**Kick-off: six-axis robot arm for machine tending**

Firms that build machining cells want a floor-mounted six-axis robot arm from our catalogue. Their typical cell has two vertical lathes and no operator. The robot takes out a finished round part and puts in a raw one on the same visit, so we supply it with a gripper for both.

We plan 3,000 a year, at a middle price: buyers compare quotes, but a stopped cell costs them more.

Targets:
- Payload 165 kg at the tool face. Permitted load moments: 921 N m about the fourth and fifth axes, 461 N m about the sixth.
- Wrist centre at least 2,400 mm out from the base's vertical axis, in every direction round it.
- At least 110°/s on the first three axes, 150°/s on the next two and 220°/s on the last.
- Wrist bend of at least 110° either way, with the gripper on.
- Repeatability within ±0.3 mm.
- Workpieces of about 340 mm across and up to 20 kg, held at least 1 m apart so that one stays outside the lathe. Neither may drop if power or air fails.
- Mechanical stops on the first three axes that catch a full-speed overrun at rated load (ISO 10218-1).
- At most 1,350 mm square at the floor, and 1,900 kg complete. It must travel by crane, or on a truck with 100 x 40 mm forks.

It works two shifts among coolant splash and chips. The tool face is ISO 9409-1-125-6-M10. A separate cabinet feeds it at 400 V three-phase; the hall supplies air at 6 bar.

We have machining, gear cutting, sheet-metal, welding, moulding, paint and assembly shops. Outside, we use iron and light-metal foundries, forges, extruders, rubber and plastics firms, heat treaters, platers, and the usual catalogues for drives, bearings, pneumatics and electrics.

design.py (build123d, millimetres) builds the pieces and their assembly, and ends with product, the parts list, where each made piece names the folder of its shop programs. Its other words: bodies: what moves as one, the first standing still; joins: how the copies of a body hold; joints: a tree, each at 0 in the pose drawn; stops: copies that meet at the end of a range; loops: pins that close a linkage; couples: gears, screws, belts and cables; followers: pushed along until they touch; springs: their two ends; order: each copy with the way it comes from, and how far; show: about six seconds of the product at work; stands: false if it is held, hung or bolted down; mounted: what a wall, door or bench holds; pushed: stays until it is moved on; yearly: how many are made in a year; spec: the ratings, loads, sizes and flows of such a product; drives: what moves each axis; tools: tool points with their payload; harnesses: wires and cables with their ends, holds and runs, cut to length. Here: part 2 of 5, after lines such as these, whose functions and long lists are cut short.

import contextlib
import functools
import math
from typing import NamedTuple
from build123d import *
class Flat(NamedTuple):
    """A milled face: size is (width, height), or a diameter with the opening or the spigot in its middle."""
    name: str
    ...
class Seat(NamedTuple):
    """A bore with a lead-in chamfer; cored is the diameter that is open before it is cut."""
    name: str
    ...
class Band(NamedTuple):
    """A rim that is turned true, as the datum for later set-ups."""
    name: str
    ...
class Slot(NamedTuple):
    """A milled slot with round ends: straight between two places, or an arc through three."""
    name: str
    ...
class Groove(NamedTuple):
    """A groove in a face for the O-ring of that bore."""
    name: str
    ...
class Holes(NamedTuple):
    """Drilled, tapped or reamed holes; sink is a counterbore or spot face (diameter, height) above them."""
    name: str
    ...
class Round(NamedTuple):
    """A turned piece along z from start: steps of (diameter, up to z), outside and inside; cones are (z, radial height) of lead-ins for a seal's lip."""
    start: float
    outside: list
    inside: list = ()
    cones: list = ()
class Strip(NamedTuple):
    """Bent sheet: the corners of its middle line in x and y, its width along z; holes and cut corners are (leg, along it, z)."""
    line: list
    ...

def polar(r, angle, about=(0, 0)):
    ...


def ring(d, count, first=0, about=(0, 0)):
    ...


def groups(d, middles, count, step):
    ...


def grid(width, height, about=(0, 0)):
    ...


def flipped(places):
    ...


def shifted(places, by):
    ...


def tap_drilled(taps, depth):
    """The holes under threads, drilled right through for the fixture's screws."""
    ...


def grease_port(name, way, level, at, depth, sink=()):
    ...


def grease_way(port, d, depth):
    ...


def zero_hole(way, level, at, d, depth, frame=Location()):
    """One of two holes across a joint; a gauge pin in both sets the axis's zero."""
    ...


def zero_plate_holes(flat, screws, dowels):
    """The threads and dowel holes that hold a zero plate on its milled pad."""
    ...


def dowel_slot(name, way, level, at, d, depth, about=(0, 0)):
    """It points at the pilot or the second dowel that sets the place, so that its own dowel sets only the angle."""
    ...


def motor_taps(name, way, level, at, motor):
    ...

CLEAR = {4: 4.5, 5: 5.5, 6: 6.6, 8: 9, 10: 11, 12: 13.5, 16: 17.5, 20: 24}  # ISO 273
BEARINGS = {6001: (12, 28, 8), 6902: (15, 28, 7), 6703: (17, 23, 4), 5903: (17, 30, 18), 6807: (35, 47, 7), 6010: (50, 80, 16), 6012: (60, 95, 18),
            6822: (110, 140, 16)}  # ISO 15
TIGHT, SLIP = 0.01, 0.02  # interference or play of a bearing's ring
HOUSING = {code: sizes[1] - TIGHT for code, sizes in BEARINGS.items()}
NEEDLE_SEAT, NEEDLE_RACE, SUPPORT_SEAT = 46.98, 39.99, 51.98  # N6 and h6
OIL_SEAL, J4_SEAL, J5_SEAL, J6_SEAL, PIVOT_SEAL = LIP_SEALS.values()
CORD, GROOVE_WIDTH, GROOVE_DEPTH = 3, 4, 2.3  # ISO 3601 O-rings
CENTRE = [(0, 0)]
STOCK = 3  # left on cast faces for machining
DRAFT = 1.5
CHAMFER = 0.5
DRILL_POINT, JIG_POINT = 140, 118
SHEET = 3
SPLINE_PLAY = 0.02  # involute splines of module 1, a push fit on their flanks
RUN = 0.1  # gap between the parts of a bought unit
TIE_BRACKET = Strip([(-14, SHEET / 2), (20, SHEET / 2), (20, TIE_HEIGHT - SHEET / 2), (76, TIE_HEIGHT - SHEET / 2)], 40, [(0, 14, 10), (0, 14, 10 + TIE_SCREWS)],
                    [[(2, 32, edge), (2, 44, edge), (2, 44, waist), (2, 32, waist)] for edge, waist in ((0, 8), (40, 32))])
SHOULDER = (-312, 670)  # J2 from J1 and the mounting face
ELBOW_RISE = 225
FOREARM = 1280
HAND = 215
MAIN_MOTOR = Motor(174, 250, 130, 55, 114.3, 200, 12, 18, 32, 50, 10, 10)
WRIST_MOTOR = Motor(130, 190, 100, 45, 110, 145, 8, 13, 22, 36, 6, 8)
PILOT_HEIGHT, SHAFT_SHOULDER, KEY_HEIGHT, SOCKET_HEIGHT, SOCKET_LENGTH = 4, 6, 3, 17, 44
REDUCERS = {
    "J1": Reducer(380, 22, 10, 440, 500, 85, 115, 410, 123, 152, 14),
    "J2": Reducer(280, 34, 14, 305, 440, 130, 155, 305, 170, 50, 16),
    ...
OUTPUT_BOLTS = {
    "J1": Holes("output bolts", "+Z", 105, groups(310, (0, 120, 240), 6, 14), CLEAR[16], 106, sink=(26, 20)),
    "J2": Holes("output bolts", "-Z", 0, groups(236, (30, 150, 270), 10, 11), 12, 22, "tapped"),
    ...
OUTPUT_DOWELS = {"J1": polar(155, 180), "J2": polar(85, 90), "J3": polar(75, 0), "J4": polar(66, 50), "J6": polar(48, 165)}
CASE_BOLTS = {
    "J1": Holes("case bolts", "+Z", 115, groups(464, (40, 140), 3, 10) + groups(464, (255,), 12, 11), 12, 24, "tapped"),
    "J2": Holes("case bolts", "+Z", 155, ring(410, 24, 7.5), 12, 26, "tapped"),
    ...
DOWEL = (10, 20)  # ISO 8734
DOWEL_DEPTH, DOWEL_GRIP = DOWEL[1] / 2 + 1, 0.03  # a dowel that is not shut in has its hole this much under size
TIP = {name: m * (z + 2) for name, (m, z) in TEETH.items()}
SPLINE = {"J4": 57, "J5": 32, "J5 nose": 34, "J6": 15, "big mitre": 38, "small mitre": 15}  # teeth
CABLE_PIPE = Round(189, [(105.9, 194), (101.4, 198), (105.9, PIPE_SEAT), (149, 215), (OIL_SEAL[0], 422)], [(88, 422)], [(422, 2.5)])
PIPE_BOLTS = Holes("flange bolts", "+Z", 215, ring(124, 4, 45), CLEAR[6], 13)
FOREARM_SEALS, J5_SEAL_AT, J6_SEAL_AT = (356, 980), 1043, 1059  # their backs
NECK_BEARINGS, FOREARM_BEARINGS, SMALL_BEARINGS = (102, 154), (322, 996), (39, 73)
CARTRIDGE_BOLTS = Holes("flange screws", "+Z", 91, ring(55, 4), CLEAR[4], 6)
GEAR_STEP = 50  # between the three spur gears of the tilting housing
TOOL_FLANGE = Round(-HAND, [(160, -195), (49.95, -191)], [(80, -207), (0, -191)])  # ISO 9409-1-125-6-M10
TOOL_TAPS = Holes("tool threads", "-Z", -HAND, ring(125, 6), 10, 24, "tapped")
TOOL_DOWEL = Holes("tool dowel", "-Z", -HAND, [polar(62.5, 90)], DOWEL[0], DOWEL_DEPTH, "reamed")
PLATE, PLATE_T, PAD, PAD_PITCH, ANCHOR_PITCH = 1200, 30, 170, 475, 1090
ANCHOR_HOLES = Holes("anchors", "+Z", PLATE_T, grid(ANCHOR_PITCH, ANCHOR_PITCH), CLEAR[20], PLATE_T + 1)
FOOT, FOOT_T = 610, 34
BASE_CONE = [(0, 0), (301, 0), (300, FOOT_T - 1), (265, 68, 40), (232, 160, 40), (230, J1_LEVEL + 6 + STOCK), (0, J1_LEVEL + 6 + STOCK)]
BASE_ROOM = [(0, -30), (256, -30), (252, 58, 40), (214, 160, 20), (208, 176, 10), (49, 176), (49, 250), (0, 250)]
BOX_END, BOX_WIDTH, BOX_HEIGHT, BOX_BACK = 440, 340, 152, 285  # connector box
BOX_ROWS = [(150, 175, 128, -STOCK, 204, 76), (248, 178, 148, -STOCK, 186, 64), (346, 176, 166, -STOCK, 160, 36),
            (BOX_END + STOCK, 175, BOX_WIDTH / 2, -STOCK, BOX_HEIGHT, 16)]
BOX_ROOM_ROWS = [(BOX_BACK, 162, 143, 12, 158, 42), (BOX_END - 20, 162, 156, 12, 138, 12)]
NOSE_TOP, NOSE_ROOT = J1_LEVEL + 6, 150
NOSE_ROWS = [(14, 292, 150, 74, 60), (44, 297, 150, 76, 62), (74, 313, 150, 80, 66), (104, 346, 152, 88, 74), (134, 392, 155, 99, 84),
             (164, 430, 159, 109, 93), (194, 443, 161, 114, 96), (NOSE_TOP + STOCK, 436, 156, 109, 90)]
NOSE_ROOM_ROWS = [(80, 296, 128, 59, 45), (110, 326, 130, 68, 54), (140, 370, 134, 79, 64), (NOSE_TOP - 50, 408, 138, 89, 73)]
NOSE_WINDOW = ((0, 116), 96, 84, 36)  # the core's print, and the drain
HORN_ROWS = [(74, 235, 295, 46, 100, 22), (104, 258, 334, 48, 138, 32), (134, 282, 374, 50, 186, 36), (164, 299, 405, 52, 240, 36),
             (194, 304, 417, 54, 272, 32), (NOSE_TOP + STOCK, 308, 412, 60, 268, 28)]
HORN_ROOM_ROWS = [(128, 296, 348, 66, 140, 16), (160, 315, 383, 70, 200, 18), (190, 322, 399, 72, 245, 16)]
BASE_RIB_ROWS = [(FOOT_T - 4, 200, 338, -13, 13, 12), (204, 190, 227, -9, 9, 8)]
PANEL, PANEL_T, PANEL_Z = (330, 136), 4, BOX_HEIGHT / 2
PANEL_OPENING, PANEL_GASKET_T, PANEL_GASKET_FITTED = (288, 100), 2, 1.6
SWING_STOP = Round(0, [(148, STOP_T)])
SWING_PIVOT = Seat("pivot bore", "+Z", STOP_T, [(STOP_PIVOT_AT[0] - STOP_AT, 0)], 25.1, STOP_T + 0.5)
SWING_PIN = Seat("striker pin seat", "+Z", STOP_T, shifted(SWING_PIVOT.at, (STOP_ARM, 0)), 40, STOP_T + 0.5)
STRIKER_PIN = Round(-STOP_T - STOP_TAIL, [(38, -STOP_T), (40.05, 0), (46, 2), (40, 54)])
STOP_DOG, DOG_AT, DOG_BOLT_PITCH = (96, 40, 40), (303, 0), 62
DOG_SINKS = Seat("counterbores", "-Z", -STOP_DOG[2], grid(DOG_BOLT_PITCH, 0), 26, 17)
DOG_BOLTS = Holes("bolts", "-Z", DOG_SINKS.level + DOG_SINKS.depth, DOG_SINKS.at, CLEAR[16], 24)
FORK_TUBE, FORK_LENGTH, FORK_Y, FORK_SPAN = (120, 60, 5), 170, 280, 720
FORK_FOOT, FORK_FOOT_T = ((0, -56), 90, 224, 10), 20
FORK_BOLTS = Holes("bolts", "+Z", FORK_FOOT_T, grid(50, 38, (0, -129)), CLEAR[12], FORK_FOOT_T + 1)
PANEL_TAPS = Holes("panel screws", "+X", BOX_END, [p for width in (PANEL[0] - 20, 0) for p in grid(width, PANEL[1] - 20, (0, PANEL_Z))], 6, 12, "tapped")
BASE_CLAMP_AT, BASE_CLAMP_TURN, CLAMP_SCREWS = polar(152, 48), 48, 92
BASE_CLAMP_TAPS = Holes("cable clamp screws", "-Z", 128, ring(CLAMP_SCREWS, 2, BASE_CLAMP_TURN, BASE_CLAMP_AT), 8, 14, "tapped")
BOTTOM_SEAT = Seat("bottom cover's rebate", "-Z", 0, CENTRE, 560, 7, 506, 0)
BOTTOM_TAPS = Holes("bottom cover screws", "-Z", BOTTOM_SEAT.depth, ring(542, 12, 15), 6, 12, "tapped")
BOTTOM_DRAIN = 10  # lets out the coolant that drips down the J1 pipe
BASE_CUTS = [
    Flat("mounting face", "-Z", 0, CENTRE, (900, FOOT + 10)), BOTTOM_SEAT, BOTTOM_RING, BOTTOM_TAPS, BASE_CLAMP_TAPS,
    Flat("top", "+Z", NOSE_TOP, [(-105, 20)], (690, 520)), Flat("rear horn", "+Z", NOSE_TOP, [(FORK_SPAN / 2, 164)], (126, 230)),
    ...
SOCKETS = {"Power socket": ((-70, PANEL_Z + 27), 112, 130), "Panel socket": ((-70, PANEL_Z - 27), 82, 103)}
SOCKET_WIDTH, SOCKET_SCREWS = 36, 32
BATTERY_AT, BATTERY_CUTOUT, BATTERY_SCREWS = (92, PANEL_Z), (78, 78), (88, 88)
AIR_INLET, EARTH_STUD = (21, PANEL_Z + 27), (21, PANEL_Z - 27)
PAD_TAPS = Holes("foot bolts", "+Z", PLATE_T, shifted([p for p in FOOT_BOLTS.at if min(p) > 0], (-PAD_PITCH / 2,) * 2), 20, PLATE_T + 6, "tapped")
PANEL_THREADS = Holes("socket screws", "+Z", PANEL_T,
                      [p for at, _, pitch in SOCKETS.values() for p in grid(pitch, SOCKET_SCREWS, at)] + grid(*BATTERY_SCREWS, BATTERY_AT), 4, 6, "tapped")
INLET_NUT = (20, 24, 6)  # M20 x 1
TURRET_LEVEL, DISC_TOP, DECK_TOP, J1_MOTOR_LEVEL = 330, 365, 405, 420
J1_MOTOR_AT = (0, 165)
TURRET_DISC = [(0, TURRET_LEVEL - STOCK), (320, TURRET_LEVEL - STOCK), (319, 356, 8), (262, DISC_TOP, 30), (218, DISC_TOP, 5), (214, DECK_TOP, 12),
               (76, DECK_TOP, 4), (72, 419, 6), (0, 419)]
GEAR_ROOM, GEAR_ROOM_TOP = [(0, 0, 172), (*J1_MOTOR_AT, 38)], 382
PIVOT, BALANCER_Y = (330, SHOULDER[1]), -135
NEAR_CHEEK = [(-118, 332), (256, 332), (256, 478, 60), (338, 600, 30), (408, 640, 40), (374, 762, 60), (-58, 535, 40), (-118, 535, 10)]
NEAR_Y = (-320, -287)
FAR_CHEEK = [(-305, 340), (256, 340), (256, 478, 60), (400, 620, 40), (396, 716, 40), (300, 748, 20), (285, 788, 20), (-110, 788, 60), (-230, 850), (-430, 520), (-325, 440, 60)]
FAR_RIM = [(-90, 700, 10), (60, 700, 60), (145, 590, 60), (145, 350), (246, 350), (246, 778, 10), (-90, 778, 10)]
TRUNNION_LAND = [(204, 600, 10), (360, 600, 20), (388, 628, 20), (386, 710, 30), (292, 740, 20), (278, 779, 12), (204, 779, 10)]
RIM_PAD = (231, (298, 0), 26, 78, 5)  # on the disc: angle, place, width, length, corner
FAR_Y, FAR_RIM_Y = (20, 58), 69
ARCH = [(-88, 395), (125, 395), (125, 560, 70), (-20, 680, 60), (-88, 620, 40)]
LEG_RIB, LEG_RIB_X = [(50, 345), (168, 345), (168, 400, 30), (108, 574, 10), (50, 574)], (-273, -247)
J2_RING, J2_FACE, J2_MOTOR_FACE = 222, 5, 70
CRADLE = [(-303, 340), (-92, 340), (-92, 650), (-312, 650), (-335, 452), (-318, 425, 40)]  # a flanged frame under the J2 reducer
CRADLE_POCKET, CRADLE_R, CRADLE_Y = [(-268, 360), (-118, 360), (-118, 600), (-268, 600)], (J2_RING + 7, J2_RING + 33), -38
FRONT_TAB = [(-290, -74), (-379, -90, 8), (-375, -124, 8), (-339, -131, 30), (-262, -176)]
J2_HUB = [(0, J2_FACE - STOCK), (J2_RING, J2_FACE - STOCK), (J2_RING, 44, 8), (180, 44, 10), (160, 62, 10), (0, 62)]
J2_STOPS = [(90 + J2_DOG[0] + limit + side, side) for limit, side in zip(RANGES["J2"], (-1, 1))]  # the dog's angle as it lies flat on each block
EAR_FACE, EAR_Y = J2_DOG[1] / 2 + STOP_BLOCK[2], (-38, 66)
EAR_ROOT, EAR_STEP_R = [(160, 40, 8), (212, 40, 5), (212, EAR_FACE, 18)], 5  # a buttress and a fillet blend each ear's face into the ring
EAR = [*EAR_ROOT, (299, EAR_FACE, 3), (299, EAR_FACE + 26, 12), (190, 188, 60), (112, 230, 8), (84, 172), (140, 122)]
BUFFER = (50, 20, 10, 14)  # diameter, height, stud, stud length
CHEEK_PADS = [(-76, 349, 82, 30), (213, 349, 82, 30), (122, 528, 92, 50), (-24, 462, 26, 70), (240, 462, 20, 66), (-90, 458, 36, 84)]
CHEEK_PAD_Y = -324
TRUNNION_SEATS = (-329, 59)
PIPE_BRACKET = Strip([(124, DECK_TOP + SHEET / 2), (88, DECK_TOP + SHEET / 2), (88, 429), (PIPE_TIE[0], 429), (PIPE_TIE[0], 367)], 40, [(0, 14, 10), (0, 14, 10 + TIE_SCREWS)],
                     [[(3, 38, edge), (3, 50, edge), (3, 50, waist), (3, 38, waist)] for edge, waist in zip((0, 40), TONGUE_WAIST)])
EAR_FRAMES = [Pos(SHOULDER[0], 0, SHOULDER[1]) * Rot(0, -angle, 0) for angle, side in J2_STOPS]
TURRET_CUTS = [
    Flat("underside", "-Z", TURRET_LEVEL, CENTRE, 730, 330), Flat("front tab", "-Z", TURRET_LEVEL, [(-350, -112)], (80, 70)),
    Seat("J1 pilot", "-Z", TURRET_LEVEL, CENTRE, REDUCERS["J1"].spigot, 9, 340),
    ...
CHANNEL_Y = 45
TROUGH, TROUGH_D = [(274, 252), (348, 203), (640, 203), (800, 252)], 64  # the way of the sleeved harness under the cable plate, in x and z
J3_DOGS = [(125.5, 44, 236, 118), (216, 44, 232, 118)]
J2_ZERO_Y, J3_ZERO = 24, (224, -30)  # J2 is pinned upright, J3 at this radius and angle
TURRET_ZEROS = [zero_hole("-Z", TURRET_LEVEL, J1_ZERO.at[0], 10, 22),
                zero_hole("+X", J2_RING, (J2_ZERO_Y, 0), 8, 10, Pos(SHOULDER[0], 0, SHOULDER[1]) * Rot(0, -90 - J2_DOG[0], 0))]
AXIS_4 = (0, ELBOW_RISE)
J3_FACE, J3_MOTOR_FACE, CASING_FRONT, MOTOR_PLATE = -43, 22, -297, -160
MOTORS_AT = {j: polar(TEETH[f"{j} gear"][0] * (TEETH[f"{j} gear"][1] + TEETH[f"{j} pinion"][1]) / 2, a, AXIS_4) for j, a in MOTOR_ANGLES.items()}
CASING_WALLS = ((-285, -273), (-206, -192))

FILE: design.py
CASING_BACK = [(-200, -80), (-150, -86), (-60, -60), (0, 60), (-34, 182), (-200, 182)]  # doubles the web between the disc and the gearbox
CASING_RIBS = [(-44, -280, 32), (0, -280, 68), (44, -200, 60)]  # level, front end, height; from the cross walls to the motor's pad
# A hollow cheek stands beside the reducer's flange. The harness dives into the window in its top, and passes behind it under the gearbox.
CASING_CHEEK, CHEEK_FACE, CHEEK_CLEAR_R = [(-285, -58, 10), (-150, -26), (-150, 150), (-192, 190), (-192, 244), (-285, 244)], -108, 198
CABLE_WINDOW, WINDOW_SILL, GEARBOX_WAIST_R = (-268, -210), 122, 92
CABLE_DUCT = [(-140, 234), (-140, WINDOW_SILL), (-97, WINDOW_SILL, 8), (-97, -90), (-43, -90), (-43, 24, 10), (-5, 24), (-5, 234)]  # in y and z
LIFTING_TAP = Holes("eyebolt thread", "+Z", 346, [(-182, -87)], 12, 22, "tapped", (32, 4))  # DIN 580, 340 kg: for the elbow with its forearm alone
GEARBOX_R, GEARBOX_ROOM_R, CASING_FLANGE_R = 100, 82, 125
J3_STOP, J3_STOP_T = (147, 229, -140), 58  # angle of its front face, radius and level of its two buffers; thickness
J3_STOP_FRAME = Rot(0, -J3_STOP[0], 0)
POST_PAD, REAR_POST_X, GEARBOX_LOBE_R = 352, -272, 66
FOREARM_BOLTS = Holes("bolts to the elbow", "-X", 965, ring(222, 12, 15), CLEAR[10], 22)
J3_CASE_BOLTS = Holes("J3 case bolts", "+Y", -13, CASE_BOLTS["J3"].at, CLEAR[12], 34, sink=(20, 24))
CASING_MOTOR_TAPS = {"J3": motor_taps("J3 motor bolts", "+Y", J3_MOTOR_FACE, (0, 0), MAIN_MOTOR),
                     **{j: motor_taps(f"{j} motor bolts", "+X", MOTOR_PLATE, at, WRIST_MOTOR) for j, at in MOTORS_AT.items()}}
CASING_MOTOR_TAPS["J6"] = CASING_MOTOR_TAPS["J6"]._replace(depth=11)  # they end short of the J6 shaft's bearing seat
J3_GREASE = grease_port("J3 grease inlet", "+Y", 4, (30, -112), 14, (22, 5))
GEARBOX_INLET = grease_port("gearbox grease inlet", "+Y", 146, (-222, MOTORS_AT["J5"][1]), 18, (22, 6))
GEARBOX_OUTLET = grease_port("gearbox grease outlet", "+Z", 324, (-230, -42), 12, (18, 4))
ELBOW_BRACKET_AT, ELBOW_BRACKET_X = (-220, 264), -330  # its screws and its front edge
ELBOW_BRACKET_TAPS = Holes("cable bracket screws", "-Y", CHEEK_FACE - 2, grid(0, 26, ELBOW_BRACKET_AT), 8, 14, "tapped")
REAR_POST_TAPS = Holes("hose post screws", "+Z", POST_PAD, grid(0, 40, (REAR_POST_X + 8, 0)), 8, 14, "tapped")
REGULATOR_AT, REGULATOR_SCREWS = (0, 10), grid(48, 0, (0, -24))
REGULATOR_TAPS = Holes("regulator screws", "-X", CASING_WALLS[0][0], shifted(flipped(REGULATOR_SCREWS), REGULATOR_AT), 6, 15, "tapped")
VALVE_TAPS = Holes("conduit bracket screws", "+Y", MOTORS_AT["J4"][0] + GEARBOX_LOBE_R, grid(0, 40, (-258, 222)), 8, 16, "tapped")
J3_BUFFER_TAPS = [Holes("J3 buffer", way, level, [J3_STOP[1:]], BUFFER[2], 17, "tapped", frame=J3_STOP_FRAME) for way, level in (("+Z", 0), ("-Z", -J3_STOP_T))]
WEB_HOLES = [Holes("equipment threads", "-Y", CHEEK_FACE, grid(58, 0, (-230, 96)), 10, 14, "tapped"),
             Holes("clip thread", "-Y", CHEEK_FACE, [(-276, -42)], 6, 12, "tapped"),
             zero_hole("-Y", CHEEK_FACE, polar(J3_ZERO[0], J3_DOGS[0][0] + 90 + J3_ZERO[1]), 8, 14)]
CASING_TIE, COIL_TIE = (72, 46), (43, -72)
TIE_HOLES = Holes("cable ties", "-X", CASING_WALLS[0][0], grid(0, 20, CASING_TIE) + grid(22, 0, COIL_TIE), 8, 94)
CASING_FIXTURE = Holes("fixture screws", "-Y", J3_FACE + 2, [(-258, -65), (-240, -65), (-222, -65), (-128, 168), (-100, 172)], 8, 52)
FOREARM_RING = Groove("forearm O-ring groove", "-X", CASING_FRONT, [AXIS_4], 180)
FOREARM_PILOT = 170  # H7 and g6: it sets the centres of the three spur pairs
FOREARM_DOWEL_AT = (0, -111)
FOREARM_DOWEL = dowel_slot("casing dowel slot", "+X", FOREARM + CASING_FRONT, FOREARM_DOWEL_AT, DOWEL[0], DOWEL_DEPTH)
CASING_DOWEL = Holes("forearm dowel", "-X", CASING_FRONT, shifted([FOREARM_DOWEL_AT], AXIS_4), DOWEL[0], DOWEL_DEPTH, "reamed")
CASING_CUTS = [
    Flat("J3 face", "-Y", J3_FACE, CENTRE, 378, 260),
    Seat("J3 pilot", "-Y", J3_FACE, CENTRE, REDUCERS["J3"].spigot, 16, 100), ELBOW_BRACKET_TAPS,
    Flat("J3 motor face", "+Y", J3_MOTOR_FACE, CENTRE, (184, 186)),
    Seat("J3 motor pilot", "+Y", J3_MOTOR_FACE, CENTRE, MAIN_MOTOR.pilot, 6, 100),
    J3_CASE_BOLTS, J3_GREASE, grease_way(J3_GREASE, 5, 21), GEARBOX_INLET, GEARBOX_OUTLET, grease_way(GEARBOX_OUTLET, 8, 22), VALVE_TAPS,
    Flat("forearm face", "-X", CASING_FRONT, [AXIS_4], 2 * CASING_FLANGE_R + 6, 156),
    Seat("forearm pilot", "-X", CASING_FRONT, [AXIS_4], FOREARM_PILOT, 10, 2 * GEARBOX_ROOM_R), FOREARM_RING, CASING_DOWEL,
    Seat("J6 shaft bearing seat", "-X", -185, [AXIS_4], BEARINGS[6001][1] + SLIP, 10, lead=1),
    Seat("relief behind the bearing", "-X", -175, [AXIS_4], 23, 1.5, lead=0),
    Holes("forearm bolts", "-X", CASING_FRONT, shifted(FOREARM_BOLTS.at, AXIS_4), 10, 20, "tapped"), REGULATOR_TAPS, TIE_HOLES,
    Flat("J4 and J5 motor face", "+X", MOTOR_PLATE, [(82, ELBOW_RISE)], (140, 265)), Flat("J6 motor face", "+X", MOTOR_PLATE, [MOTORS_AT["J6"]], (138, 128)),
    *[Seat(f"{j} motor pilot", "+X", MOTOR_PLATE, [at], WRIST_MOTOR.pilot, 5, TIP[f"{j} pinion"] + 6) for j, at in MOTORS_AT.items()],
    *CASING_MOTOR_TAPS.values(), REAR_POST_TAPS, LIFTING_TAP, *J3_BUFFER_TAPS, *WEB_HOLES, CASING_FIXTURE,
]
J4_OUTPUT, FOREARM_FRONT, FOREARM_REAR, TUBE_R = 205, 255, FOREARM + CASING_FRONT, 68.5
FOREARM_SKIN = [(0, FOREARM_FRONT - STOCK), (99, FOREARM_FRONT - STOCK), (99, 279, 5), (90, 283, 5), (85, 308, 40), (TUBE_R, 332, 30), (TUBE_R, 890, 200),
                (92, 962, 8), (CASING_FLANGE_R + STOCK, 962, 3), (CASING_FLANGE_R + STOCK, FOREARM_REAR + STOCK), (88, FOREARM_REAR + STOCK), (88, 991),
                (64, 991, 4), (62, 1014), (0, 1014)]
FOREARM_ROOM = [(0, 220), (71, 220), (71, 283), (64, 283), (50, 322), (39, 322), (39, 360), (56, 380, 20), (56, 890, 200), (74, 946, 10), (39, 975),
                (39, 1050), (0, 1050)]
FOREARM_PADS = [(508, 84, 48), (672, 76, 28), (836, 76, 28)]  # place, height, length
ZERO_PLATE_T, ZERO_WIDTH, ZERO_REACH, ZERO_PIN = 6, 38, 74, 6  # the gauge pin stands this far from the plate's dowels
ZERO_PLATE = [(-7, ZERO_WIDTH / 2, 3), (40, ZERO_WIDTH / 2, 3), (40, 10, 3), (ZERO_REACH + 9, 10, 3)]  # one half
ZERO_BUSH = (ZERO_PIN, 10, 20)  # DIN 179
ZERO_SCREWS = Holes("screws", "+Z", ZERO_PLATE_T, grid(0, 12), CLEAR[5], ZERO_PLATE_T + 1)
ZERO_DOWELS = Holes("dowel", "+Z", ZERO_PLATE_T, grid(0, 28), 4, ZERO_PLATE_T + 1, "reamed")
ZERO_BUSH_SEAT = Holes("bush", "+Z", ZERO_PLATE_T, [(ZERO_REACH, 0)], ZERO_BUSH[1], ZERO_PLATE_T + 1, "reamed")
ZERO_CUTS = [ZERO_SCREWS, ZERO_BUSH_SEAT, ZERO_DOWELS._replace(at=ZERO_DOWELS.at[:1]),
             dowel_slot("dowel slot", "+Z", ZERO_PLATE_T, ZERO_DOWELS.at[1], ZERO_DOWELS.d, ZERO_DOWELS.depth)]
J4_ZERO_PAD = Flat("zero pad", "+Y", 101, [(267, 0)], (24, ZERO_WIDTH + 2))
J4_ZERO_HOLES = zero_plate_holes(J4_ZERO_PAD, ZERO_SCREWS.at, ZERO_DOWELS.at)
J4_GREASE = grease_port("J4 grease inlet", "+Y", 92, (302, 0), 12)
FRONT_POST_TAPS = Holes("hose post screws", "+Z", FOREARM_PADS[0][1], grid(0, 40, (FOREARM_PADS[0][0] - 10, 0)), 8, 14, "tapped")
FOREARM_DATUMS = [Flat("elbow face", "+X", FOREARM_REAR, CENTRE, 2 * CASING_FLANGE_R + 12, spigot=FOREARM_PILOT - 0.04),
                  Band("flange rim", "+X", FOREARM_REAR, CENTRE, 2 * CASING_FLANGE_R, 24),
                  Flat("bolt face", "-X", FOREARM_BOLTS.level, CENTRE, 2 * CASING_FLANGE_R + 12, spigot=202)]
FOREARM_CUTS = [
    Flat("J4 face", "-X", FOREARM_FRONT, CENTRE, 204, 136), Seat("J4 pilot", "-X", FOREARM_FRONT, CENTRE, REDUCERS["J4"].spigot, 31, 124),
    Seat("front bearing seat", "-X", FOREARM_BEARINGS[0], CENTRE, HOUSING[6012], 18, 78),
    Seat("front seal seat", "-X", FOREARM_SEALS[0] - 16, CENTRE, J4_SEAL[1], 16, 78),
    J4_GREASE, grease_way(J4_GREASE, 6, 26), J4_ZERO_PAD, *J4_ZERO_HOLES,
    Holes("J4 case bolts", "-X", FOREARM_FRONT, CASE_BOLTS["J4"].at, 8, 17, "tapped"),
    *FOREARM_DATUMS, FOREARM_DOWEL, FOREARM_BOLTS, FRONT_POST_TAPS,
    Seat("rear bearing seat", "+X", FOREARM_BEARINGS[1] + 18, CENTRE, HOUSING[6012], 18, 78),
    Seat("rear seal seat", "+X", FOREARM_SEALS[1] + 16, CENTRE, J4_SEAL[1], 16, 78),
    Holes("equipment threads", "+Z", FOREARM_PADS[1][1], [p for x, z, length in FOREARM_PADS[1:] for p in grid(0, 44, (x, 0))], 8, 11, "tapped"),
]

HEAD_OUTLINE, HEAD_Y, NECK_R, WRIST_FLANGE_R = [(0, 0, 61), (52, 0, 32)], (-58, 48), 47, 80
WRIST_BOLTS = Holes("bolts to the J4 reducer", "-X", 172, OUTPUT_BOLTS["J4"].at, CLEAR[8], 37)
WRIST_GREASE = grease_port("J4 and J5 grease outlet", "+Z", 45, (136, 0), 10, (18, 4))
WRIST_TAPS = Holes("equipment threads", "-Y", -75, grid(14, 44, (188, 0)), 5, 6, "tapped")
WRIST_ZEROS = [zero_hole("+Y", WRIST_FLANGE_R, (J4_ZERO_PAD.at[0][0] - ZERO_REACH, 0), ZERO_PIN, 5),
               zero_hole("+Z", HEAD_OUTLINE[0][2], (0, -40), ZERO_PIN, 10)]  # a gauge with two pins bridges J5

WRIST_CUTS = [
    Flat("J4 face", "+X", J4_OUTPUT, CENTRE, 166, 66), Seat("neck bearing seat", "+X", J4_OUTPUT, CENTRE, HOUSING[6010], J4_OUTPUT - NECK_BEARINGS[0], 67),
    Seat("bore of the shoulder", "+X", NECK_BEARINGS[0], CENTRE, 73, 11, 67, 0),
    dowel_slot("J4 dowel slot", "+X", J4_OUTPUT, OUTPUT_DOWELS["J4"], DOWEL[0], DOWEL_DEPTH), WRIST_BOLTS,
    Flat("J5 face", "+Y", HEAD_Y[1], [(11, 0)], (156, 158)), Seat("J5 pilot", "+Y", HEAD_Y[1], CENTRE, 80, 9, 75),
    Holes("J5 bolts", "+Y", HEAD_Y[1], OUTPUT_BOLTS["J5"].at, 8, 14, "tapped"),
    Flat("bearing side", "-Y", HEAD_Y[0], [(-5, 0)], (124, 130)), Seat("seal seat", "-Y", HEAD_Y[0], CENTRE, PIVOT_SEAL[1], PIVOT_SEAL[2], 44),
    Seat("support bearing seat", "-Y", HEAD_Y[0] + PIVOT_SEAL[2], CENTRE, SUPPORT_SEAT, 18, 44, CHAMFER), WRIST_TAPS, *WRIST_ZEROS,
    Flat("bolt face", "-X", WRIST_BOLTS.level, CENTRE, 166, spigot=116), WRIST_GREASE,
]
J6_FACE, J6_OUTPUT, CROSS_Z = -138, -195, -2 * GEAR_STEP
SIDE_ARM_R, SIDE_ARM_Y, SIDE_RING_R, SIDE_RING_Y, POCKET_FLOOR = 66, (-122, -62), 94, (53, 85), -86
TILT_FLANGE = [(0, J6_FACE - STOCK), (88, J6_FACE - STOCK), (88, -124, 3), (60, -105, 20), (20, -92), (0, -92)]
SIDE_COVER_T, GASKET_T, GASKET_FITTED = 4, 1, 0.8
GASKET_OUTLINE = [(-SIDE_ARM_R, J6_FACE, 8), (SIDE_ARM_R, J6_FACE, 8), (SIDE_ARM_R, SIDE_ARM_R, 65), (-SIDE_ARM_R, SIDE_ARM_R, 65)]
GASKET_WINDOW = [(-33, CROSS_Z - 33, 32), (33, CROSS_Z - 33, 32), (33, 33, 32), (-33, 33, 32)]
SIDE_COVER_TAPS = Holes("side cover screws", "-Y", SIDE_ARM_Y[0], grid(66, 0, (0, 46)) + grid(100, 0, (0, -33)) + grid(84, 0, (0, -124)), 6, 12, "tapped")
SIDE_COVER_PLUG = grease_port("grease outlet", "+Z", SIDE_COVER_T, (0, 27), 7)
J6_GREASE = grease_port("J6 grease inlet", "+Y", SIDE_RING_Y[1], (0, -111), 10)
J6_ZERO_PAD = Flat("zero pad", "+X", 91, [(0, -131)], (ZERO_WIDTH + 2, 22), frame=Rot(0, 0, -30))
J6_ZERO_HOLES = zero_plate_holes(J6_ZERO_PAD, *([p[::-1] for p in holes.at] for holes in (ZERO_SCREWS, ZERO_DOWELS)))
FLANGE_ZERO = zero_hole("+X", TOOL_FLANGE.outside[0][0] / 2, (0, J6_ZERO_PAD.at[0][1] - ZERO_REACH), ZERO_PIN, 7, J6_ZERO_PAD.frame)
FLANK_HOLES = [*J6_ZERO_HOLES, zero_hole("-X", -SIDE_ARM_R, (-80, 0), ZERO_PIN, 10),
               Holes("equipment threads", "+X", SIDE_ARM_R, grid(0, 40, (-92, -32)), 6, 10, "tapped")]
J5_CASE_TAPS = Holes("J5 case bolts", "+Y", SIDE_RING_Y[1], CASE_BOLTS["J5"].at, 8, 18, "tapped")
TILT_FIXTURE = tap_drilled(J5_CASE_TAPS._replace(at=[p for p in J5_CASE_TAPS.at if abs(p[0]) > SIDE_ARM_R]), 33)
CARTRIDGE_TAPS = Holes("cartridge screws", "-Y", POCKET_FLOOR, CARTRIDGE_BOLTS.at + shifted(CARTRIDGE_BOLTS.at, (0, CROSS_Z)), 4, 9, "tapped")
TILT_CUTS = [
    Flat("J6 face", "-Z", J6_FACE, [(0, -17)], (190, 226)), Seat("J6 pilot", "-Z", J6_FACE, CENTRE, REDUCERS["J6"].spigot, 8.5, 40, CHAMFER),
    Seat("mitre gear chamber", "-Z", J6_FACE + 8.5, CENTRE, 47, 21, 40, 0), J6_GREASE, grease_way(J6_GREASE, 6, 54), J6_ZERO_PAD, *FLANK_HOLES,
    Holes("J6 case bolts", "-Z", J6_FACE, CASE_BOLTS["J6"].at, 8, 15, "tapped"),
    Flat("J5 face", "+Y", SIDE_RING_Y[1], [(0, -23)], (194, 242)), Seat("J5 bore", "+Y", SIDE_RING_Y[1], CENTRE, REDUCERS["J5"].body, 39, 136),
    J5_CASE_TAPS, TILT_FIXTURE,
    Flat("cover face", "-Y", SIDE_ARM_Y[0], [(0, -37)], (138, 216)), SIDE_COVER_TAPS,
    Seat("gear pocket", "-Y", SIDE_ARM_Y[0], [(0, -k * GEAR_STEP) for k in range(3)], 66, POCKET_FLOOR - SIDE_ARM_Y[0], lead=0),
    Seat("upper cartridge seat", "-Y", POCKET_FLOOR, CENTRE, 46, 26, 38, CHAMFER), CARTRIDGE_TAPS,
    Seat("lower cartridge seat and gear chamber", "-Y", POCKET_FLOOR, [(0, CROSS_Z)], 46, 75, 38, CHAMFER),
    Seat("idler pin seat", "-Y", POCKET_FLOOR, [(0, -GEAR_STEP)], 20, 18.5, lead=CHAMFER),
]
ROUND_COVER = [(0, -STOCK), (SIDE_RING_R, -STOCK), (SIDE_RING_R - 0.4, 8 + STOCK, 2), (78, 8 + STOCK, 1), (76, 28, 12), (0, 28)]
ROUND_COVER_ROOM = [(0, -10), (67, -10), (65, 20, 6), (0, 20)]
ROUND_COVER_TAPS = Holes("cover screws", "+Z", REDUCERS["J5"].flange_to, ring(172, 6), 5, 12, "tapped")
ROUND_COVER_BOLTS = Holes("screws", "+Z", 8, ROUND_COVER_TAPS.at, CLEAR[5], 10)
J5_GREASE = grease_port("J5 grease inlet", "+Z", 28, (0, 0), 11)
ROUND_COVER_CUTS = [Flat("joint face", "-Z", 0, CENTRE, 194, 126), Seat("pilot", "-Z", 0, CENTRE, REDUCERS["J5"].spigot, 7, 131),
                    Flat("screw face", "+Z", ROUND_COVER_BOLTS.level, CENTRE, 194, spigot=160), ROUND_COVER_BOLTS, J5_GREASE]

# ---------------------------------------------------------------- cable and hose fittings
BUNDLE, LINER_BORE, J1_LINER_BORE, CONDUIT = 43, 42, 46, 29
SLEEVES = {"shoulder": 56, "arm": 58, "elbow": 58, "casing": 48}  # the cloth sleeve is loose, so that the cables can shift in it; each clamp gathers it
VALVE_HOSE, COIL_R = 10, 52  # the spare air hose hangs in a coil under the regulator
COIL_AT = (CASING_WALLS[0][0] - VALVE_HOSE / 2 - COIL_R, COIL_TIE[1])
BAND, WORM_HOUSING = (11.8, 0.7), (16, 9.5)  # DIN 3017 worm-drive clamp
PIPE_LINER = (J1_LINER_BORE, 55, 36)
CUFF_D = 40
GLIDE_BUSH = (39, 46, 52, 2)  # bore, hole, flange and its thickness
CLAMP_INSIDE = (58, 60)
CLAMP_X, CLAMP_Y = (CLAMP_INSIDE[0] + SHEET) / 2, CLAMP_INSIDE[1] + SHEET / 2
CABLE_CLAMP = Strip([(-59, SHEET / 2), (-CLAMP_X, SHEET / 2), (-CLAMP_X, CLAMP_Y), (CLAMP_X, CLAMP_Y), (CLAMP_X, SHEET / 2), (59, SHEET / 2)], 52,
                    [(0, 13, 26), (4, 46 - CLAMP_X, 26)])
TURRET_BRACKET = Strip([(-SHEET / 2, 412), (-SHEET / 2, 540), (89, 540), (89, 480)], 104, [(0, 20, 84), (0, 72, 84), (1, 32, 37), (2, 17, 24)],
                       [[(2, 14, 104), (2, 60, 104), (2, 60, 40), (2, 14, 56)]])
ELBOW_BRACKET = Strip([(-3, 238), (-3, 314), (-168, 298), (-168, 210)], 122, [(0, z - 238, x - ELBOW_BRACKET_X) for x, z in ELBOW_BRACKET_TAPS.at] + [(1, 108, 92), (1, 132, 92)],
                      [[(2, 18, 122), (2, 88, 122), (2, 88, 24), (2, 18, 100)], [(2, 18, 0), (2, 88, 0), (2, 88, 16)], [(0, 0, 0), (0, 50, 0), (0, 50, 72), (0, 0, 96)]],
                      thick=6, bend=6)
POST = (20, 64, 104, 48, 12)  # thickness, width, height, foot length, foot thickness
POST_SECTION = [(POST[0] - POST[3], 0), (POST[0], 0), (POST[0], POST[2]), (0, POST[2]), (0, POST[4]), (POST[0] - POST[3], POST[4])]
POST_EYE, HOSE_EYE = 58, 52
POST_CUTS = [Seat("conduit eye", "+X", POST[0], [(0, POST_EYE)], GLIDE_BUSH[1], POST[0] + 1),
             Holes("foot screws", "+Z", POST[4], grid(0, 40, (-16, 0)), CLEAR[8], POST[4] + 1),
             Holes("hose arm screws", "+Z", POST[2], grid(0, 40, (POST[0] / 2, 0)), 8, 17, "tapped")]
HOSE_ARM = Strip([(POST[0], 3), (-140, 3), (-252, 96), (-296, 24)], POST[1], [(0, 10, 12), (0, 10, 52), (2, HOSE_EYE, POST[1] / 2, GLIDE_BUSH[1] - 0.1)],
                 thick=6, bend=10)
CONDUIT_CLAMP, CONDUIT_CLAMP_PITCH = (71, 58, 30), 52  # DIN 3015 size 5
CONDUIT_CLAMP_BOLTS = Holes("screws", "+Z", CONDUIT_CLAMP[1], grid(0, CONDUIT_CLAMP_PITCH), CLEAR[6], CONDUIT_CLAMP[1] + 1)
VALVE_BOLTS = Holes("screws", "+Z", 6, grid(0, 84), CLEAR[6], 7)
VALVE_AT, SHELF_EDGE, VALVE_TURN = (56, 118), 14, 60  # outward and forward on a shelf beside the gearbox, turned toward the far side
VALVE_OUTLET, CLAMP_FROM_VALVE = 18, 116
CONDUIT_CLAMP_AT = polar(VALVE_OUTLET, VALVE_TURN, polar(CLAMP_FROM_VALVE, VALVE_TURN - 90, VALVE_AT))
CONDUIT_BRACKET = Strip([(0, 3), (84, 3), (84, 203)], 176,
                        [*[(0, SHELF_EDGE + z - VALVE_TAPS.at[0][1], SHELF_EDGE) for x, z in VALVE_TAPS.at],
                         *[(1, *polar(y, VALVE_TURN, place), CLEAR[6]) for place, holes in ((CONDUIT_CLAMP_AT, CONDUIT_CLAMP_BOLTS), (VALVE_AT, VALVE_BOLTS))
                           for x, y in holes.at]],
                        [[(0, 0, 40), (0, 56, 176), (0, 0, 176)]], thick=6, bend=6)

# ---------------------------------------------------------------- gripper: z from the tool flange
CHUCK_X, BEAM_WIDTH, BEAM_SIDE_T, BEAM_TOP, BEAM_END = 570, 140, 6, (600, 140, 12), (170, 128, 10)
CHUCK_LEVEL, CHUCK_D, CHUCK_HEIGHT, JAW_STROKE = -70, 150, 108, 8
BEAM_SIDE = [(0, -12), (350, -12, 600), (590, -48), (590, CHUCK_LEVEL + 4), (490, CHUCK_LEVEL + 4), (490, -92, 6), (0, -92)]  # one half
BEAM_SLOTS = [(160, -36, 120, 24), (290, -36, 90, 24), (405, -44, 84, 18)]
# A floor with its ends bent up and a lid close each half of the beam into a box; the middle stays open for the flange's bolts
BEAM_BOTTOM = Strip([(92, -BEAM_TOP[2]), (92, -87), (CHUCK_X - (BEAM_END[0] + SHEET) / 2, -87), (CHUCK_X - (BEAM_END[0] + SHEET) / 2, -34)], BEAM_END[1], [])
BEAM_LID = Strip([(260, -BEAM_TOP[2] - SHEET / 2), (315, -BEAM_TOP[2] - SHEET / 2), (481.8, -36)], BEAM_END[1], [])
BEAM_TIE = (349, -62)
BEAM_TIES = grid(0, 20, BEAM_TIE)
CHUCK_SCREWS = Holes("mounting threads", "+Z", 0, ring(110, 3, 60), 10, 18, "tapped")
BASE_JAW = (22, 66, 26, 8)  # inner and outer radius, width, height under the chuck
FINGER = [(24, 0), (200, 0), (200, -66), (176, -66), (176, -42, 6), (134, -42), (134, -22, 6), (24, -22)]
FINGER_T = 20
FINGER_BOLTS = Holes("jaw screws", "-Z", -22, [(35, 0), (55, 0)], CLEAR[8], 23)
FINGER_TAP = Holes("pad screw", "+Y", FINGER_T / 2, [(188, -52)], 8, FINGER_T + 3, "tapped")
CHUCK_PORTS = (-60, 60)
MANIFOLD, MANIFOLD_AT = (170, 40, 50), (-8, -25)
MANIFOLD_SCREWS, MANIFOLD_FACE = grid(146, 0, MANIFOLD_AT), -BEAM_WIDTH / 2 - MANIFOLD[1]
MANIFOLD_BOLTS = Holes("screws", "-Y", -BEAM_WIDTH / 2 - 10, MANIFOLD_SCREWS, CLEAR[6], 11, sink=(16, 31))
# A rotary union round the tool flange takes the air and the switches' signals across J6, so the conduit ends on the hand and never winds round J6.
# Its rotor is screwed to the beam and sealed onto the manifold's top; the bright tab holds its stator
UNION_ROTOR = Round(0, [(184, 8), (192, 18), (184, 26)], [(TOOL_FLANGE.outside[0][0] + 0.4, 26)])
UNION_STATOR = Round(1, [(214, 26)], [(184 + 2 * RUN, 8 - RUN), (192 + 2 * RUN, 18 + RUN), (184 + 2 * RUN, 26)])
UNION_TAPS = Holes("union screws", "-Z", 0, groups(172, (0, 180), 2, 60), 5, 10, "tapped")
UNION_ARM_TAP = Holes("torque arm screw", "+X", 109, [(0, 13)], 5, 8, "tapped", frame=J6_ZERO_PAD.frame)
UNION_PORT, UNION_PORT_FACE = (-2, 21), -110  # the elbow starts above the manifold, so that the beam turns under it
UNION_THREAD = Holes("conduit port", "-Y", UNION_PORT_FACE, [UNION_PORT], 32, 10, "tapped", fine=1.5)  # EN 60423
CONDUIT_ELBOW = [(UNION_PORT[0], UNION_PORT_FACE, UNION_PORT[1]), (UNION_PORT[0], -150, UNION_PORT[1]), (-28, -150, 60)]
TORQUE_ARM_TOP = HAND + J6_ZERO_PAD.at[0][1] + 8
TORQUE_ARM = Strip([(level + SHEET / 2, z) for level, z in ((J6_ZERO_PAD.level, TORQUE_ARM_TOP), (J6_ZERO_PAD.level, 62), (UNION_ARM_TAP.level, 40), (UNION_ARM_TAP.level, 4))],
                   ZERO_WIDTH, [*[(0, 8, ZERO_WIDTH / 2 + z, CLEAR[5]) for x, z in ZERO_SCREWS.at], (2, 40 - UNION_ARM_TAP.at[0][1], ZERO_WIDTH / 2, CLEAR[6])],
                   [[(2, 6, edge), (2, 36, edge), (2, 36, waist), (2, 12, waist)] for edge, waist in ((0, 9), (ZERO_WIDTH, ZERO_WIDTH - 9))])
JAW_TAPS = Holes("finger screws", "-Z", -CHUCK_HEIGHT - BASE_JAW[3], FINGER_BOLTS.at, 8, 16, "tapped")
BEAM_TOP_HOLES = [Holes("flange bolts", "-Z", 0, TOOL_TAPS.at, CLEAR[10], BEAM_TOP[2] + 1), Holes("dowel", "-Z", 0, TOOL_DOWEL.at, DOWEL[0] - DOWEL_GRIP, BEAM_TOP[2] + 1, "reamed"),
                  Holes("union screws", "-Z", 0, UNION_TAPS.at, CLEAR[5], BEAM_TOP[2] + 1),
                  Holes("centring plug", "-Z", 0, CENTRE, 25, BEAM_TOP[2] + 1, "reamed")]
CENTRING_PLUG = Round(-BEAM_TOP[2], [(25.04, 0), (79.97, 7)], [(16, 7)])  # ISO 9409-1 spigot
BEAM_SIDE_TAPS = Holes("manifold screws", "+Z", BEAM_SIDE_T, MANIFOLD_SCREWS, 6, BEAM_SIDE_T + 2, "tapped")


# ================================================================ features
WAYS = {"+X": (1, 0, 0), "-X": (-1, 0, 0), "+Y": (0, 1, 0), "-Y": (0, -1, 0), "+Z": (0, 0, 1), "-Z": (0, 0, -1)}
ON, UNDER = (Align.CENTER, Align.CENTER, Align.MIN), (Align.CENTER, Align.CENTER, Align.MAX)
CUT = Mode.SUBTRACT


def point(way, level, at=(0, 0)):
    a, b = at
    return Vector({"X": (level, a, b), "Y": (a, level, b), "Z": (a, b, level)}[way[-1]])


def spot(way, level, at=(0, 0)):
    """The place whose z looks along way."""
    return Location(Plane(point(way, level, at), x_dir=(0, 1, 0) if "X" in way else (1, 0, 0), z_dir=WAYS[way]))


def corners(points):
    """A sketch of a polygon; a third number rounds that corner."""
    with BuildSketch() as sketch:
        Polygon(*[p[:2] for p in points], align=None)
        for a, b, *radius in points:
            if radius:
                fillet(sketch.vertices().sort_by_distance((a, b, 0))[0], radius[0])
    return sketch.sketch


def around(circles):
    """A sketch whose edge runs anticlockwise round circles (x, y, radius); a negative radius hollows it."""
    tangents = []
    for (x, y, r), (u, v, s) in zip(circles, circles[1:] + circles[:1]):
        angle = math.degrees(math.atan2(v - y, u - x) - math.acos((r - s) / math.hypot(u - x, v - y)))
        tangents.append((polar(r, angle, (x, y)), polar(s, angle, (u, v))))
    with BuildSketch() as sketch:
        with BuildLine():
            for (start, end), (following, _) in zip(tangents, tangents[1:] + tangents[:1]):
                line = Line(start, end)
                TangentArc(end, following, tangent=line % 1)
        make_face()
    return sketch.sketch


def pad(at, width, height, radius=0):
    with BuildSketch() as sketch:
        with Locations(at):
            if radius:
                RectangleRounded(width, height, radius)
            else:
                Rectangle(width, height)
    return sketch.sketch


def discs(places, d):
    with BuildSketch() as sketch:
        with Locations(*places):
            Circle(d / 2)
    return sketch.sketch


def slot(places, width):
    with BuildSketch() as sketch:
        if len(places) == 3:
            SlotArc(Edge.make_three_point_arc(*places), width)
        else:
            SlotCenterPoint((Vector(places[0]) + Vector(places[1])) / 2, places[1], width)
    return sketch.sketch


def prism(sketch, axis, start, end, draft=0, edge=0, both=False, mode=Mode.ADD):
    """Extrudes a sketch along an axis, with draft, and rounds its far edge (or both)."""
    plane = {"X": Plane.YZ.offset(start), "Y": Plane.XZ.offset(-start), "Z": Plane.XY.offset(start)}[axis]
    way = point(axis, end - start).normalized()
    with BuildPart(mode=Mode.PRIVATE) as feature:
        for face in (plane * sketch).faces():
            extrude(face if face.normal_at().dot(way) > 0 else -face, amount=abs(end - start), taper=draft)
        if edge:
            ends = feature.faces().group_by(Axis((0, 0, 0), way))
            fillet(ends[-1].edges() + (ends[0].edges() if both else []), edge)
    add(feature.part, mode=mode)


def lofted(sections, axis, mode=Mode.ADD):
    """A smooth body through sketches, each given with its level along an axis."""
    with BuildPart(mode=Mode.PRIVATE) as feature:
        loft([({"X": Plane.YZ, "Z": Plane.XY}[axis].offset(level) * sketch).face() for level, sketch in sections])
    add(feature.part, mode=mode)


def turned(profile, way="+Z", at=(0, 0), mode=Mode.ADD):
    """Revolves a profile of (radius, level) about an axis."""
    with BuildPart(mode=Mode.PRIVATE) as feature:
        revolve(Plane.XZ * corners(profile), Axis.Z)
    add(spot(way, 0, at) * feature.part, mode=mode)


def tube(bore, d, start, end, way="+Z", at=(0, 0), mode=Mode.ADD):
    turned([(bore / 2, start), (d / 2, start), (d / 2, end), (bore / 2, end)], way, at, mode)


def steps(blank, inside=False):
    """One side of a turned piece as (radius, z); every edge is chamfered but those of grooves."""
    rows, sign, points = blank.inside if inside else blank.outside, -1 if inside else 1, []
    rows = rows or [(0, blank.outside[-1][1])]
    ends = [blank.start] + [z for d, z in rows]
    for k, (d, z) in enumerate(rows):
        for other, level, inward in ((k - 1, ends[k], 1), (k + 1, z, -1)):
            end = not 0 <= other < len(rows)
            edge = d > 0 and (end or sign * (d - rows[other][0]) > 2 * CHAMFER and ends[other + 1] - ends[other] > GROOVE_WIDTH)
            cone = 0 if inside else dict(blank.cones).get(level, 0)
            across, lengthwise = (cone, 3 * cone) if cone else (CHAMFER, CHAMFER)
            points += [(d / 2 - sign * across, level), (d / 2, level + inward * lengthwise)][::inward] if edge else [(d / 2, level)]
    return points


def stepped(blank):
    turned(steps(blank) + steps(blank, inside=True)[::-1])


def drill_of(holes):
    """The drill's diameter, and the depth to which it is full."""
    if holes.kind == "tapped":
        return round(holes.d - holes.pitch + 0.01, 1), holes.depth + 2 * holes.pitch
    return (round(holes.d - 0.3, 1), holes.depth + 2) if holes.kind == "reamed" else (holes.d, holes.depth)


def cutter(cut):
    """The metal that one machined feature takes away, about its own place."""
    with BuildPart(mode=Mode.PRIVATE) as tool:
        if isinstance(cut, Holes):
            d, depth = drill_of(cut)
            tip = d / 2 / math.tan(math.radians((JIG_POINT if "jig" in cut.kind else DRILL_POINT) / 2))
            mouth = [(cut.d / 2, 0), (cut.sink[0] / 2, 0), (cut.sink[0] / 2, cut.sink[1]), (0, cut.sink[1])] if cut.sink else [(cut.d / 2, 1), (0, 1)]
            step = [(d / 2, -cut.depth), (cut.d / 2, -cut.depth)] if d < cut.d else []
            turned([(0, -depth - tip), (d / 2, -depth), *step, *mouth])
        elif isinstance(cut, Seat):
            r = cut.d / 2
            lead = [(r, -cut.lead), (r + cut.lead, 0)] if cut.lead else []
            turned([(0, -cut.depth), (r, -cut.depth), *lead, (r + cut.lead, 1), (0, 1)])
        elif isinstance(cut, Band):
            tube(cut.d, cut.d + 4 * STOCK, -cut.depth, 1)
        elif isinstance(cut, Groove):
            ring_groove(cut.bore, 0, -1, Mode.ADD)
        elif isinstance(cut.size, tuple):
            Box(*cut.size, STOCK + 1, align=ON)
        else:
            tube(cut.spigot, cut.size, 0, 3 * STOCK if cut.spigot else STOCK + 1)
    return tool.part


def places(cut):
    return [getattr(cut, "frame", Location()) * spot(cut.way, cut.level, at) for at in cut.at]


def machine(*cuts):
    """Slots and faces first, then bores, then holes."""
    for cut in cuts:
        if isinstance(cut, Slot):
            out = sum(WAYS[cut.way])
            prism(slot(cut.at, cut.width), cut.way[1], cut.level + out, cut.level - out * cut.depth, mode=CUT)
    for kind in (Flat, Band, Seat, Groove, Holes):
        tools = [(cutter(cut), places(cut)) for cut in cuts if isinstance(cut, kind)]
        if tools:
            add([place * tool for tool, where in tools for place in where], mode=CUT)


def flank(m, z, backlash, tip=1.0, chords=2):
    """One flank of a hobbed tooth gap as (radius, degrees from the gap's middle): root, top of the fillet, then the involute."""
    pitch_r, alpha = m * z / 2, math.radians(20)
    base, root = pitch_r * math.cos(alpha), pitch_r - 1.25 * m

    def gap(r):
        roll = math.acos(min(base / r, 1))
        return math.degrees((math.pi * m / 2 + backlash) / (2 * pitch_r) + math.tan(roll) - roll - math.tan(alpha) + alpha)

    foot, top = root + 0.35 * m, pitch_r + tip * m
    start = max(foot, base)
    involute = [(r, gap(r)) for r in (start + (top - start) * k / chords for k in range(chords + 1))]
    return [(root, gap(foot) - math.degrees((0.27 if z < 80 else 0.19) * m / root))] + [(foot, gap(foot))] * (foot < base) + involute


def toothed(m, z, backlash, tip=1.0):
    """The outline of involute teeth, with a gap on +x."""
    side, pitch = flank(m, z, backlash, tip), 360 / z
    up, down = [polar(r, a) for r, a in side], [polar(r, pitch - a) for r, a in side]
    with BuildLine(mode=Mode.PRIVATE) as tooth:
        for points in (up, down):
            Polyline(*points[:-2])
            ThreePointArc(*points[-3:])
        Line(up[-1], down[-1])
        Line(down[0], polar(side[0][0], pitch + side[0][1]))
    edges = tooth.edges()
    return Wire([edge.rotate(Axis.Z, k * pitch) for k in range(z) for edge in edges])


def hob(m, z, start, end, backlash):
    gaps = Face(Wire.make_circle(m * (z + 3) / 2), [toothed(m, z, backlash, 1.1)])
    extrude(Pos(0, 0, start) * gaps, amount=end - start, dir=(0, 0, 1), mode=CUT)


def splines(name, start, end):
    hob(1, SPLINE[name], start, end, SPLINE_PLAY)


def spline_bore(name, play=0):
    """The corners of a broached spline."""
    z = SPLINE[name]
    side = flank(1, z, -play, 1.15, 2 if z > 20 else 4)
    side = [side[0], *side[-3:]] if z > 20 else side
    return [polar(r, 360 * k / z + a) for k in range(z) for r, a in side + [(r, 360 / z - a) for r, a in side[::-1]]]


def broach(name, start, end, play=0):
    extrude(Pos(0, 0, start) * Face(Wire.make_polygon(spline_bore(name, play))), amount=end - start, dir=(0, 0, 1), mode=CUT)


def keyway_top(motor):
    return motor.shaft / 2 + KEY_HEIGHT + 0.3  # DIN 6885


def keyway(motor, start, end):
    top = keyway_top(motor)
    prism(pad((top / 2, 0), top, motor.key), "Z", start, end, mode=CUT)


def ring_groove(bore, level, inward, mode=CUT):
    tube(bore - 1, bore - 1 + 2 * GROOVE_WIDTH, *sorted((level, level + inward * GROOVE_DEPTH)), mode=mode)


def leg_plane(strip, leg):
    """The middle plane of one leg of a bent strip: x along the leg, y across the strip."""
    start, way = Vector(strip.line[leg]), (Vector(strip.line[leg + 1]) - Vector(strip.line[leg])).normalized()
    return Plane(start, x_dir=way, z_dir=way.cross(Vector(0, 0, 1)))


def bent(strip):
    with BuildPart() as part:
        with BuildSketch():
            with BuildLine():
                FilletPolyline(*strip.line, radius=strip.bend + strip.thick / 2)
            trace(line_width=strip.thick)
        extrude(amount=strip.width, dir=(0, 0, 1))
        for leg, along, z, *d in strip.holes:
            extrude(leg_plane(strip, leg) * discs([(along, z)], d[0] if d else CLEAR[8]), amount=strip.thick, both=True, mode=CUT)
        for cut in strip.cuts:
            extrude(leg_plane(strip, cut[0][0]) * corners([p[1:] for p in cut]), amount=strip.thick, both=True, mode=CUT)
    return part.part


def plain(blank, *cuts):
    with BuildPart() as part:
        stepped(blank)
        machine(*cuts)
    return part.part


def casting(skin, room, cuts):
    with BuildPart() as part:
        add(skin)
        add(room, mode=CUT)
        machine(*cuts)
    return part.part


# ================================================================ floor plate and base
def make_floor_plate():
    with BuildPart() as part:
        with BuildSketch():
            RectangleRounded(PLATE, PLATE, 20)
        extrude(amount=PLATE_T)
        machine(ANCHOR_HOLES)
    return part.part


def make_floor_pad():
    with BuildPart() as part:
        prism(pad((0, 0), PAD, PAD, 10), "Z", 0, PLATE_T)
        machine(PAD_TAPS)
    return part.part


def hood_sections(rows):
    return [(x, corners([(-below, floor), (below, floor), (above, roof, r), (-above, roof, r)])) for x, below, above, floor, roof, r in rows]


def nose_sections(rows):
    return [(z, corners([(-NOSE_ROOT, -root), (-NOSE_ROOT, root), (-reach, tip, r), (-reach, -tip, r)])) for z, reach, root, tip, r in rows]


def oblong_sections(rows, side=1):
    return [(z, pad((side * (x0 + x1) / 2, (y0 + y1) / 2), x1 - x0, y1 - y0, r)) for z, x0, x1, y0, y1, r in rows]


def base_skin():
    with BuildPart() as part:
        turned(BASE_CONE)
        prism(pad((0, 0), FOOT, FOOT, 50), "Z", -STOCK, FOOT_T, DRAFT, 5)
        lofted(hood_sections(BOX_ROWS), "X")
        lofted(nose_sections(NOSE_ROWS), "Z")
        for side in (-1, 1):
            lofted(oblong_sections(HORN_ROWS, side), "Z")
        rib = oblong_sections(BASE_RIB_ROWS)
        with PolarLocations(0, 4, 45):
            lofted(rib, "Z")
    return part.part


def base_room():
    with BuildPart() as part:
        lofted(nose_sections(NOSE_ROOM_ROWS), "Z")
        prism(pad(*NOSE_WINDOW), "X", -455, -220)
        turned([(0, -40), (292, -40), (288, 40), (240, 160), (236, NOSE_TOP), (0, NOSE_TOP)], mode=CUT)
        turned(BASE_ROOM)
        prism(Pos(*BASE_CLAMP_AT) * Rot(0, 0, BASE_CLAMP_TURN) * pad((10, 0), 144, 54, 8), "Z", BASE_CLAMP_TAPS.level, 180, mode=CUT)
        lofted(hood_sections(BOX_ROOM_ROWS), "X")
        for side in (-1, 1):
            lofted(oblong_sections(HORN_ROOM_ROWS, side), "Z")
        prism(pad((0, PANEL_Z), *PANEL_OPENING, 12), "X", BOX_END - 25, BOX_END + 30)
        prism(pad((0, 98), 180, 108, 30), "X", 170, BOX_BACK + 5)
    return part.part


def make_base():
    return casting(base_skin(), base_room(), BASE_CUTS)


def make_bottom_cover():
    with BuildPart() as part:
        prism(discs(CENTRE, BOTTOM_SEAT.d - 2) - discs(BOTTOM_TAPS.at, CLEAR[6]) - discs(CENTRE, BOTTOM_DRAIN), "Z", 0, SHEET)
    return part.part

def make_connector_panel():
    with BuildPart() as part:
        with BuildSketch():
            with Locations((0, PANEL_Z)):
                RectangleRounded(*PANEL, 8)
            with Locations(*PANEL_TAPS.at, EARTH_STUD):
                Circle(CLEAR[6] / 2, mode=CUT)
            for at, length, _ in SOCKETS.values():
                with Locations(at):
                    RectangleRounded(length, SOCKET_WIDTH, 2, mode=CUT)
            with Locations(BATTERY_AT):
                RectangleRounded(*BATTERY_CUTOUT, 8, mode=CUT)
            with Locations(AIR_INLET):
                Circle(INLET_NUT[0] / 2 + 0.25, mode=CUT)
        extrude(amount=PANEL_T)
        machine(PANEL_THREADS)
    return part.part


def panel_outline(width, height, radius):
    return [(i * width / 2, PANEL_Z + j * height / 2, radius) for i, j in ((-1, -1), (1, -1), (1, 1), (-1, 1))]


def make_panel_gasket():
    with BuildPart() as part:
        prism(corners(panel_outline(*PANEL, 8)) - corners(panel_outline(*PANEL_OPENING, 12)) - discs(PANEL_TAPS.at, CLEAR[6]), "Z", 0, PANEL_GASKET_T)
    return part.part


def make_fork_pocket():
    width, height, wall = FORK_TUBE
    with BuildPart() as part:
        with BuildSketch(Plane.XZ):
            with Locations((0, height / 2)):
                RectangleRounded(width, height, 2 * wall)
                RectangleRounded(width - 2 * wall, height - 2 * wall, wall, mode=CUT)
        extrude(amount=FORK_LENGTH / 2, both=True)
    return part.part


def make_fork_foot():
    with BuildPart() as part:
        prism(pad(*FORK_FOOT), "Z", 0, FORK_FOOT_T)
        machine(FORK_BOLTS)
    return part.part


def make_swing_stop():
    return plain(SWING_STOP, SWING_PIVOT, SWING_PIN)


def make_striker_pin():
    return plain(STRIKER_PIN)


def make_cable_pipe():
    return plain(CABLE_PIPE, PIPE_BOLTS)


# ================================================================ turret
def turret_ear(side):
    with BuildPart() as part:
        prism(corners([(x, side * z, *corner) for x, z, *corner in EAR[::side]]), "Y", *EAR_Y, edge=3)
        prism(discs(CENTRE, 2 * CRADLE_R[0]), "Y", EAR_Y[0], J2_FACE + 1, edge=EAR_STEP_R, mode=CUT)
    return part.part


def turret_skin():
    with BuildPart() as part:
        turned(TURRET_DISC)
        prism(corners([(-114, -312), (252, -312), (252, 54), (-114, 54)]), "Z", TURRET_LEVEL + 4, DISC_TOP - 1, DRAFT)
        prism(pad(J1_MOTOR_AT, 184, 178, 14), "Z", 350, J1_MOTOR_LEVEL + STOCK, DRAFT)
        prism(corners(NEAR_CHEEK), "Y", *NEAR_Y, edge=7, both=True)
        prism(corners(FAR_CHEEK) - corners(ARCH), "Y", *FAR_Y, edge=7, both=True)
        prism(corners(FAR_RIM), "Y", FAR_Y[0] + 10, FAR_RIM_Y, edge=5)
        prism(corners([(-300, 345), (40, 345), (40, 470), (-60, 430, 80), (-210, 430, 80), (-300, 470)]), "X", 228, 250, edge=5, both=True)
        prism(corners(LEG_RIB), "X", *LEG_RIB_X, edge=4, both=True)
        inner, outer = (discs([SHOULDER], 2 * r) for r in CRADLE_R)
        prism(corners(CRADLE) - inner - (corners(CRADLE_POCKET) - outer), "Y", FAR_Y[0] + 10, CRADLE_Y, edge=3)
        prism(corners(FRONT_TAB), "Z", TURRET_LEVEL - STOCK, 350, DRAFT, 3)
        prism(pad((DOG_AT[0] - 4, 0), STOP_DOG[0] + 16, 110, 10), "Z", TURRET_LEVEL - STOCK, 382, DRAFT, 3)
        prism(Rot(0, 0, RIM_PAD[0]) * pad(*RIM_PAD[1:]), "Z", 350, DISC_TOP, 5, 2)
        prism(corners(TRUNNION_LAND), "Y", FAR_Y[0] + 10, FAR_Y[0] - 4, edge=3)
        turned(J2_HUB, "+Y", SHOULDER)
        prism(pad(SHOULDER, 182, 182, 14), "Y", 50, J2_MOTOR_FACE + STOCK)
        prism(discs([PIVOT], 108), "Y", NEAR_Y[0] + 10, TRUNNION_SEATS[0] - STOCK)
        prism(discs([PIVOT], 108), "Y", FAR_Y[1] - 10, TRUNNION_SEATS[1] + STOCK)
        for x, z, width, height in CHEEK_PADS:
            prism(pad((x, z), width, height, 6), "Y", NEAR_Y[0] + 12, CHEEK_PAD_Y, edge=2)
        for frame, (angle, side) in zip(EAR_FRAMES, J2_STOPS):
            ear = turret_ear(side)
            with Locations(frame):
                add(ear)
    return part.part


def turret_room():
    with BuildPart() as part:
        prism(around(GEAR_ROOM), "Z", 300, GEAR_ROOM_TOP, edge=4)
        prism(discs(CENTRE, 108), "Z", 370, 440)
        prism(discs([J1_MOTOR_AT], 72), "Z", 370, 440)
        turned([(0, -10), (148, -10), (148, 18), (50, 18), (50, 90), (0, 90)], "+Y", SHOULDER)
        prism(discs([PIVOT], 50), "Y", -340, 80)
    return part.part


def make_turret():
    return casting(turret_skin(), turret_room(), TURRET_CUTS + TURRET_ZEROS)


def make_turret_cable_bracket():
    return bent(TURRET_BRACKET)


def make_tie_bracket():
    return bent(TIE_BRACKET)


def make_pipe_bracket():
    return bent(PIPE_BRACKET)


def make_stop_dog():
    with BuildPart() as part:
        Box(*STOP_DOG, align=UNDER)
        machine(DOG_SINKS, DOG_BOLTS)
    return part.part


# ================================================================ lower arm
def trough(d):
    with BuildLine(Plane.XZ.offset(-CHANNEL_Y), mode=Mode.PRIVATE) as way:
        FilletPolyline(*TROUGH, radius=50)
    sweep(Plane(way.wire() @ 0, x_dir=(0, 1, 0), z_dir=way.wire() % 0) * discs(CENTRE, d), way.wire(), mode=CUT)
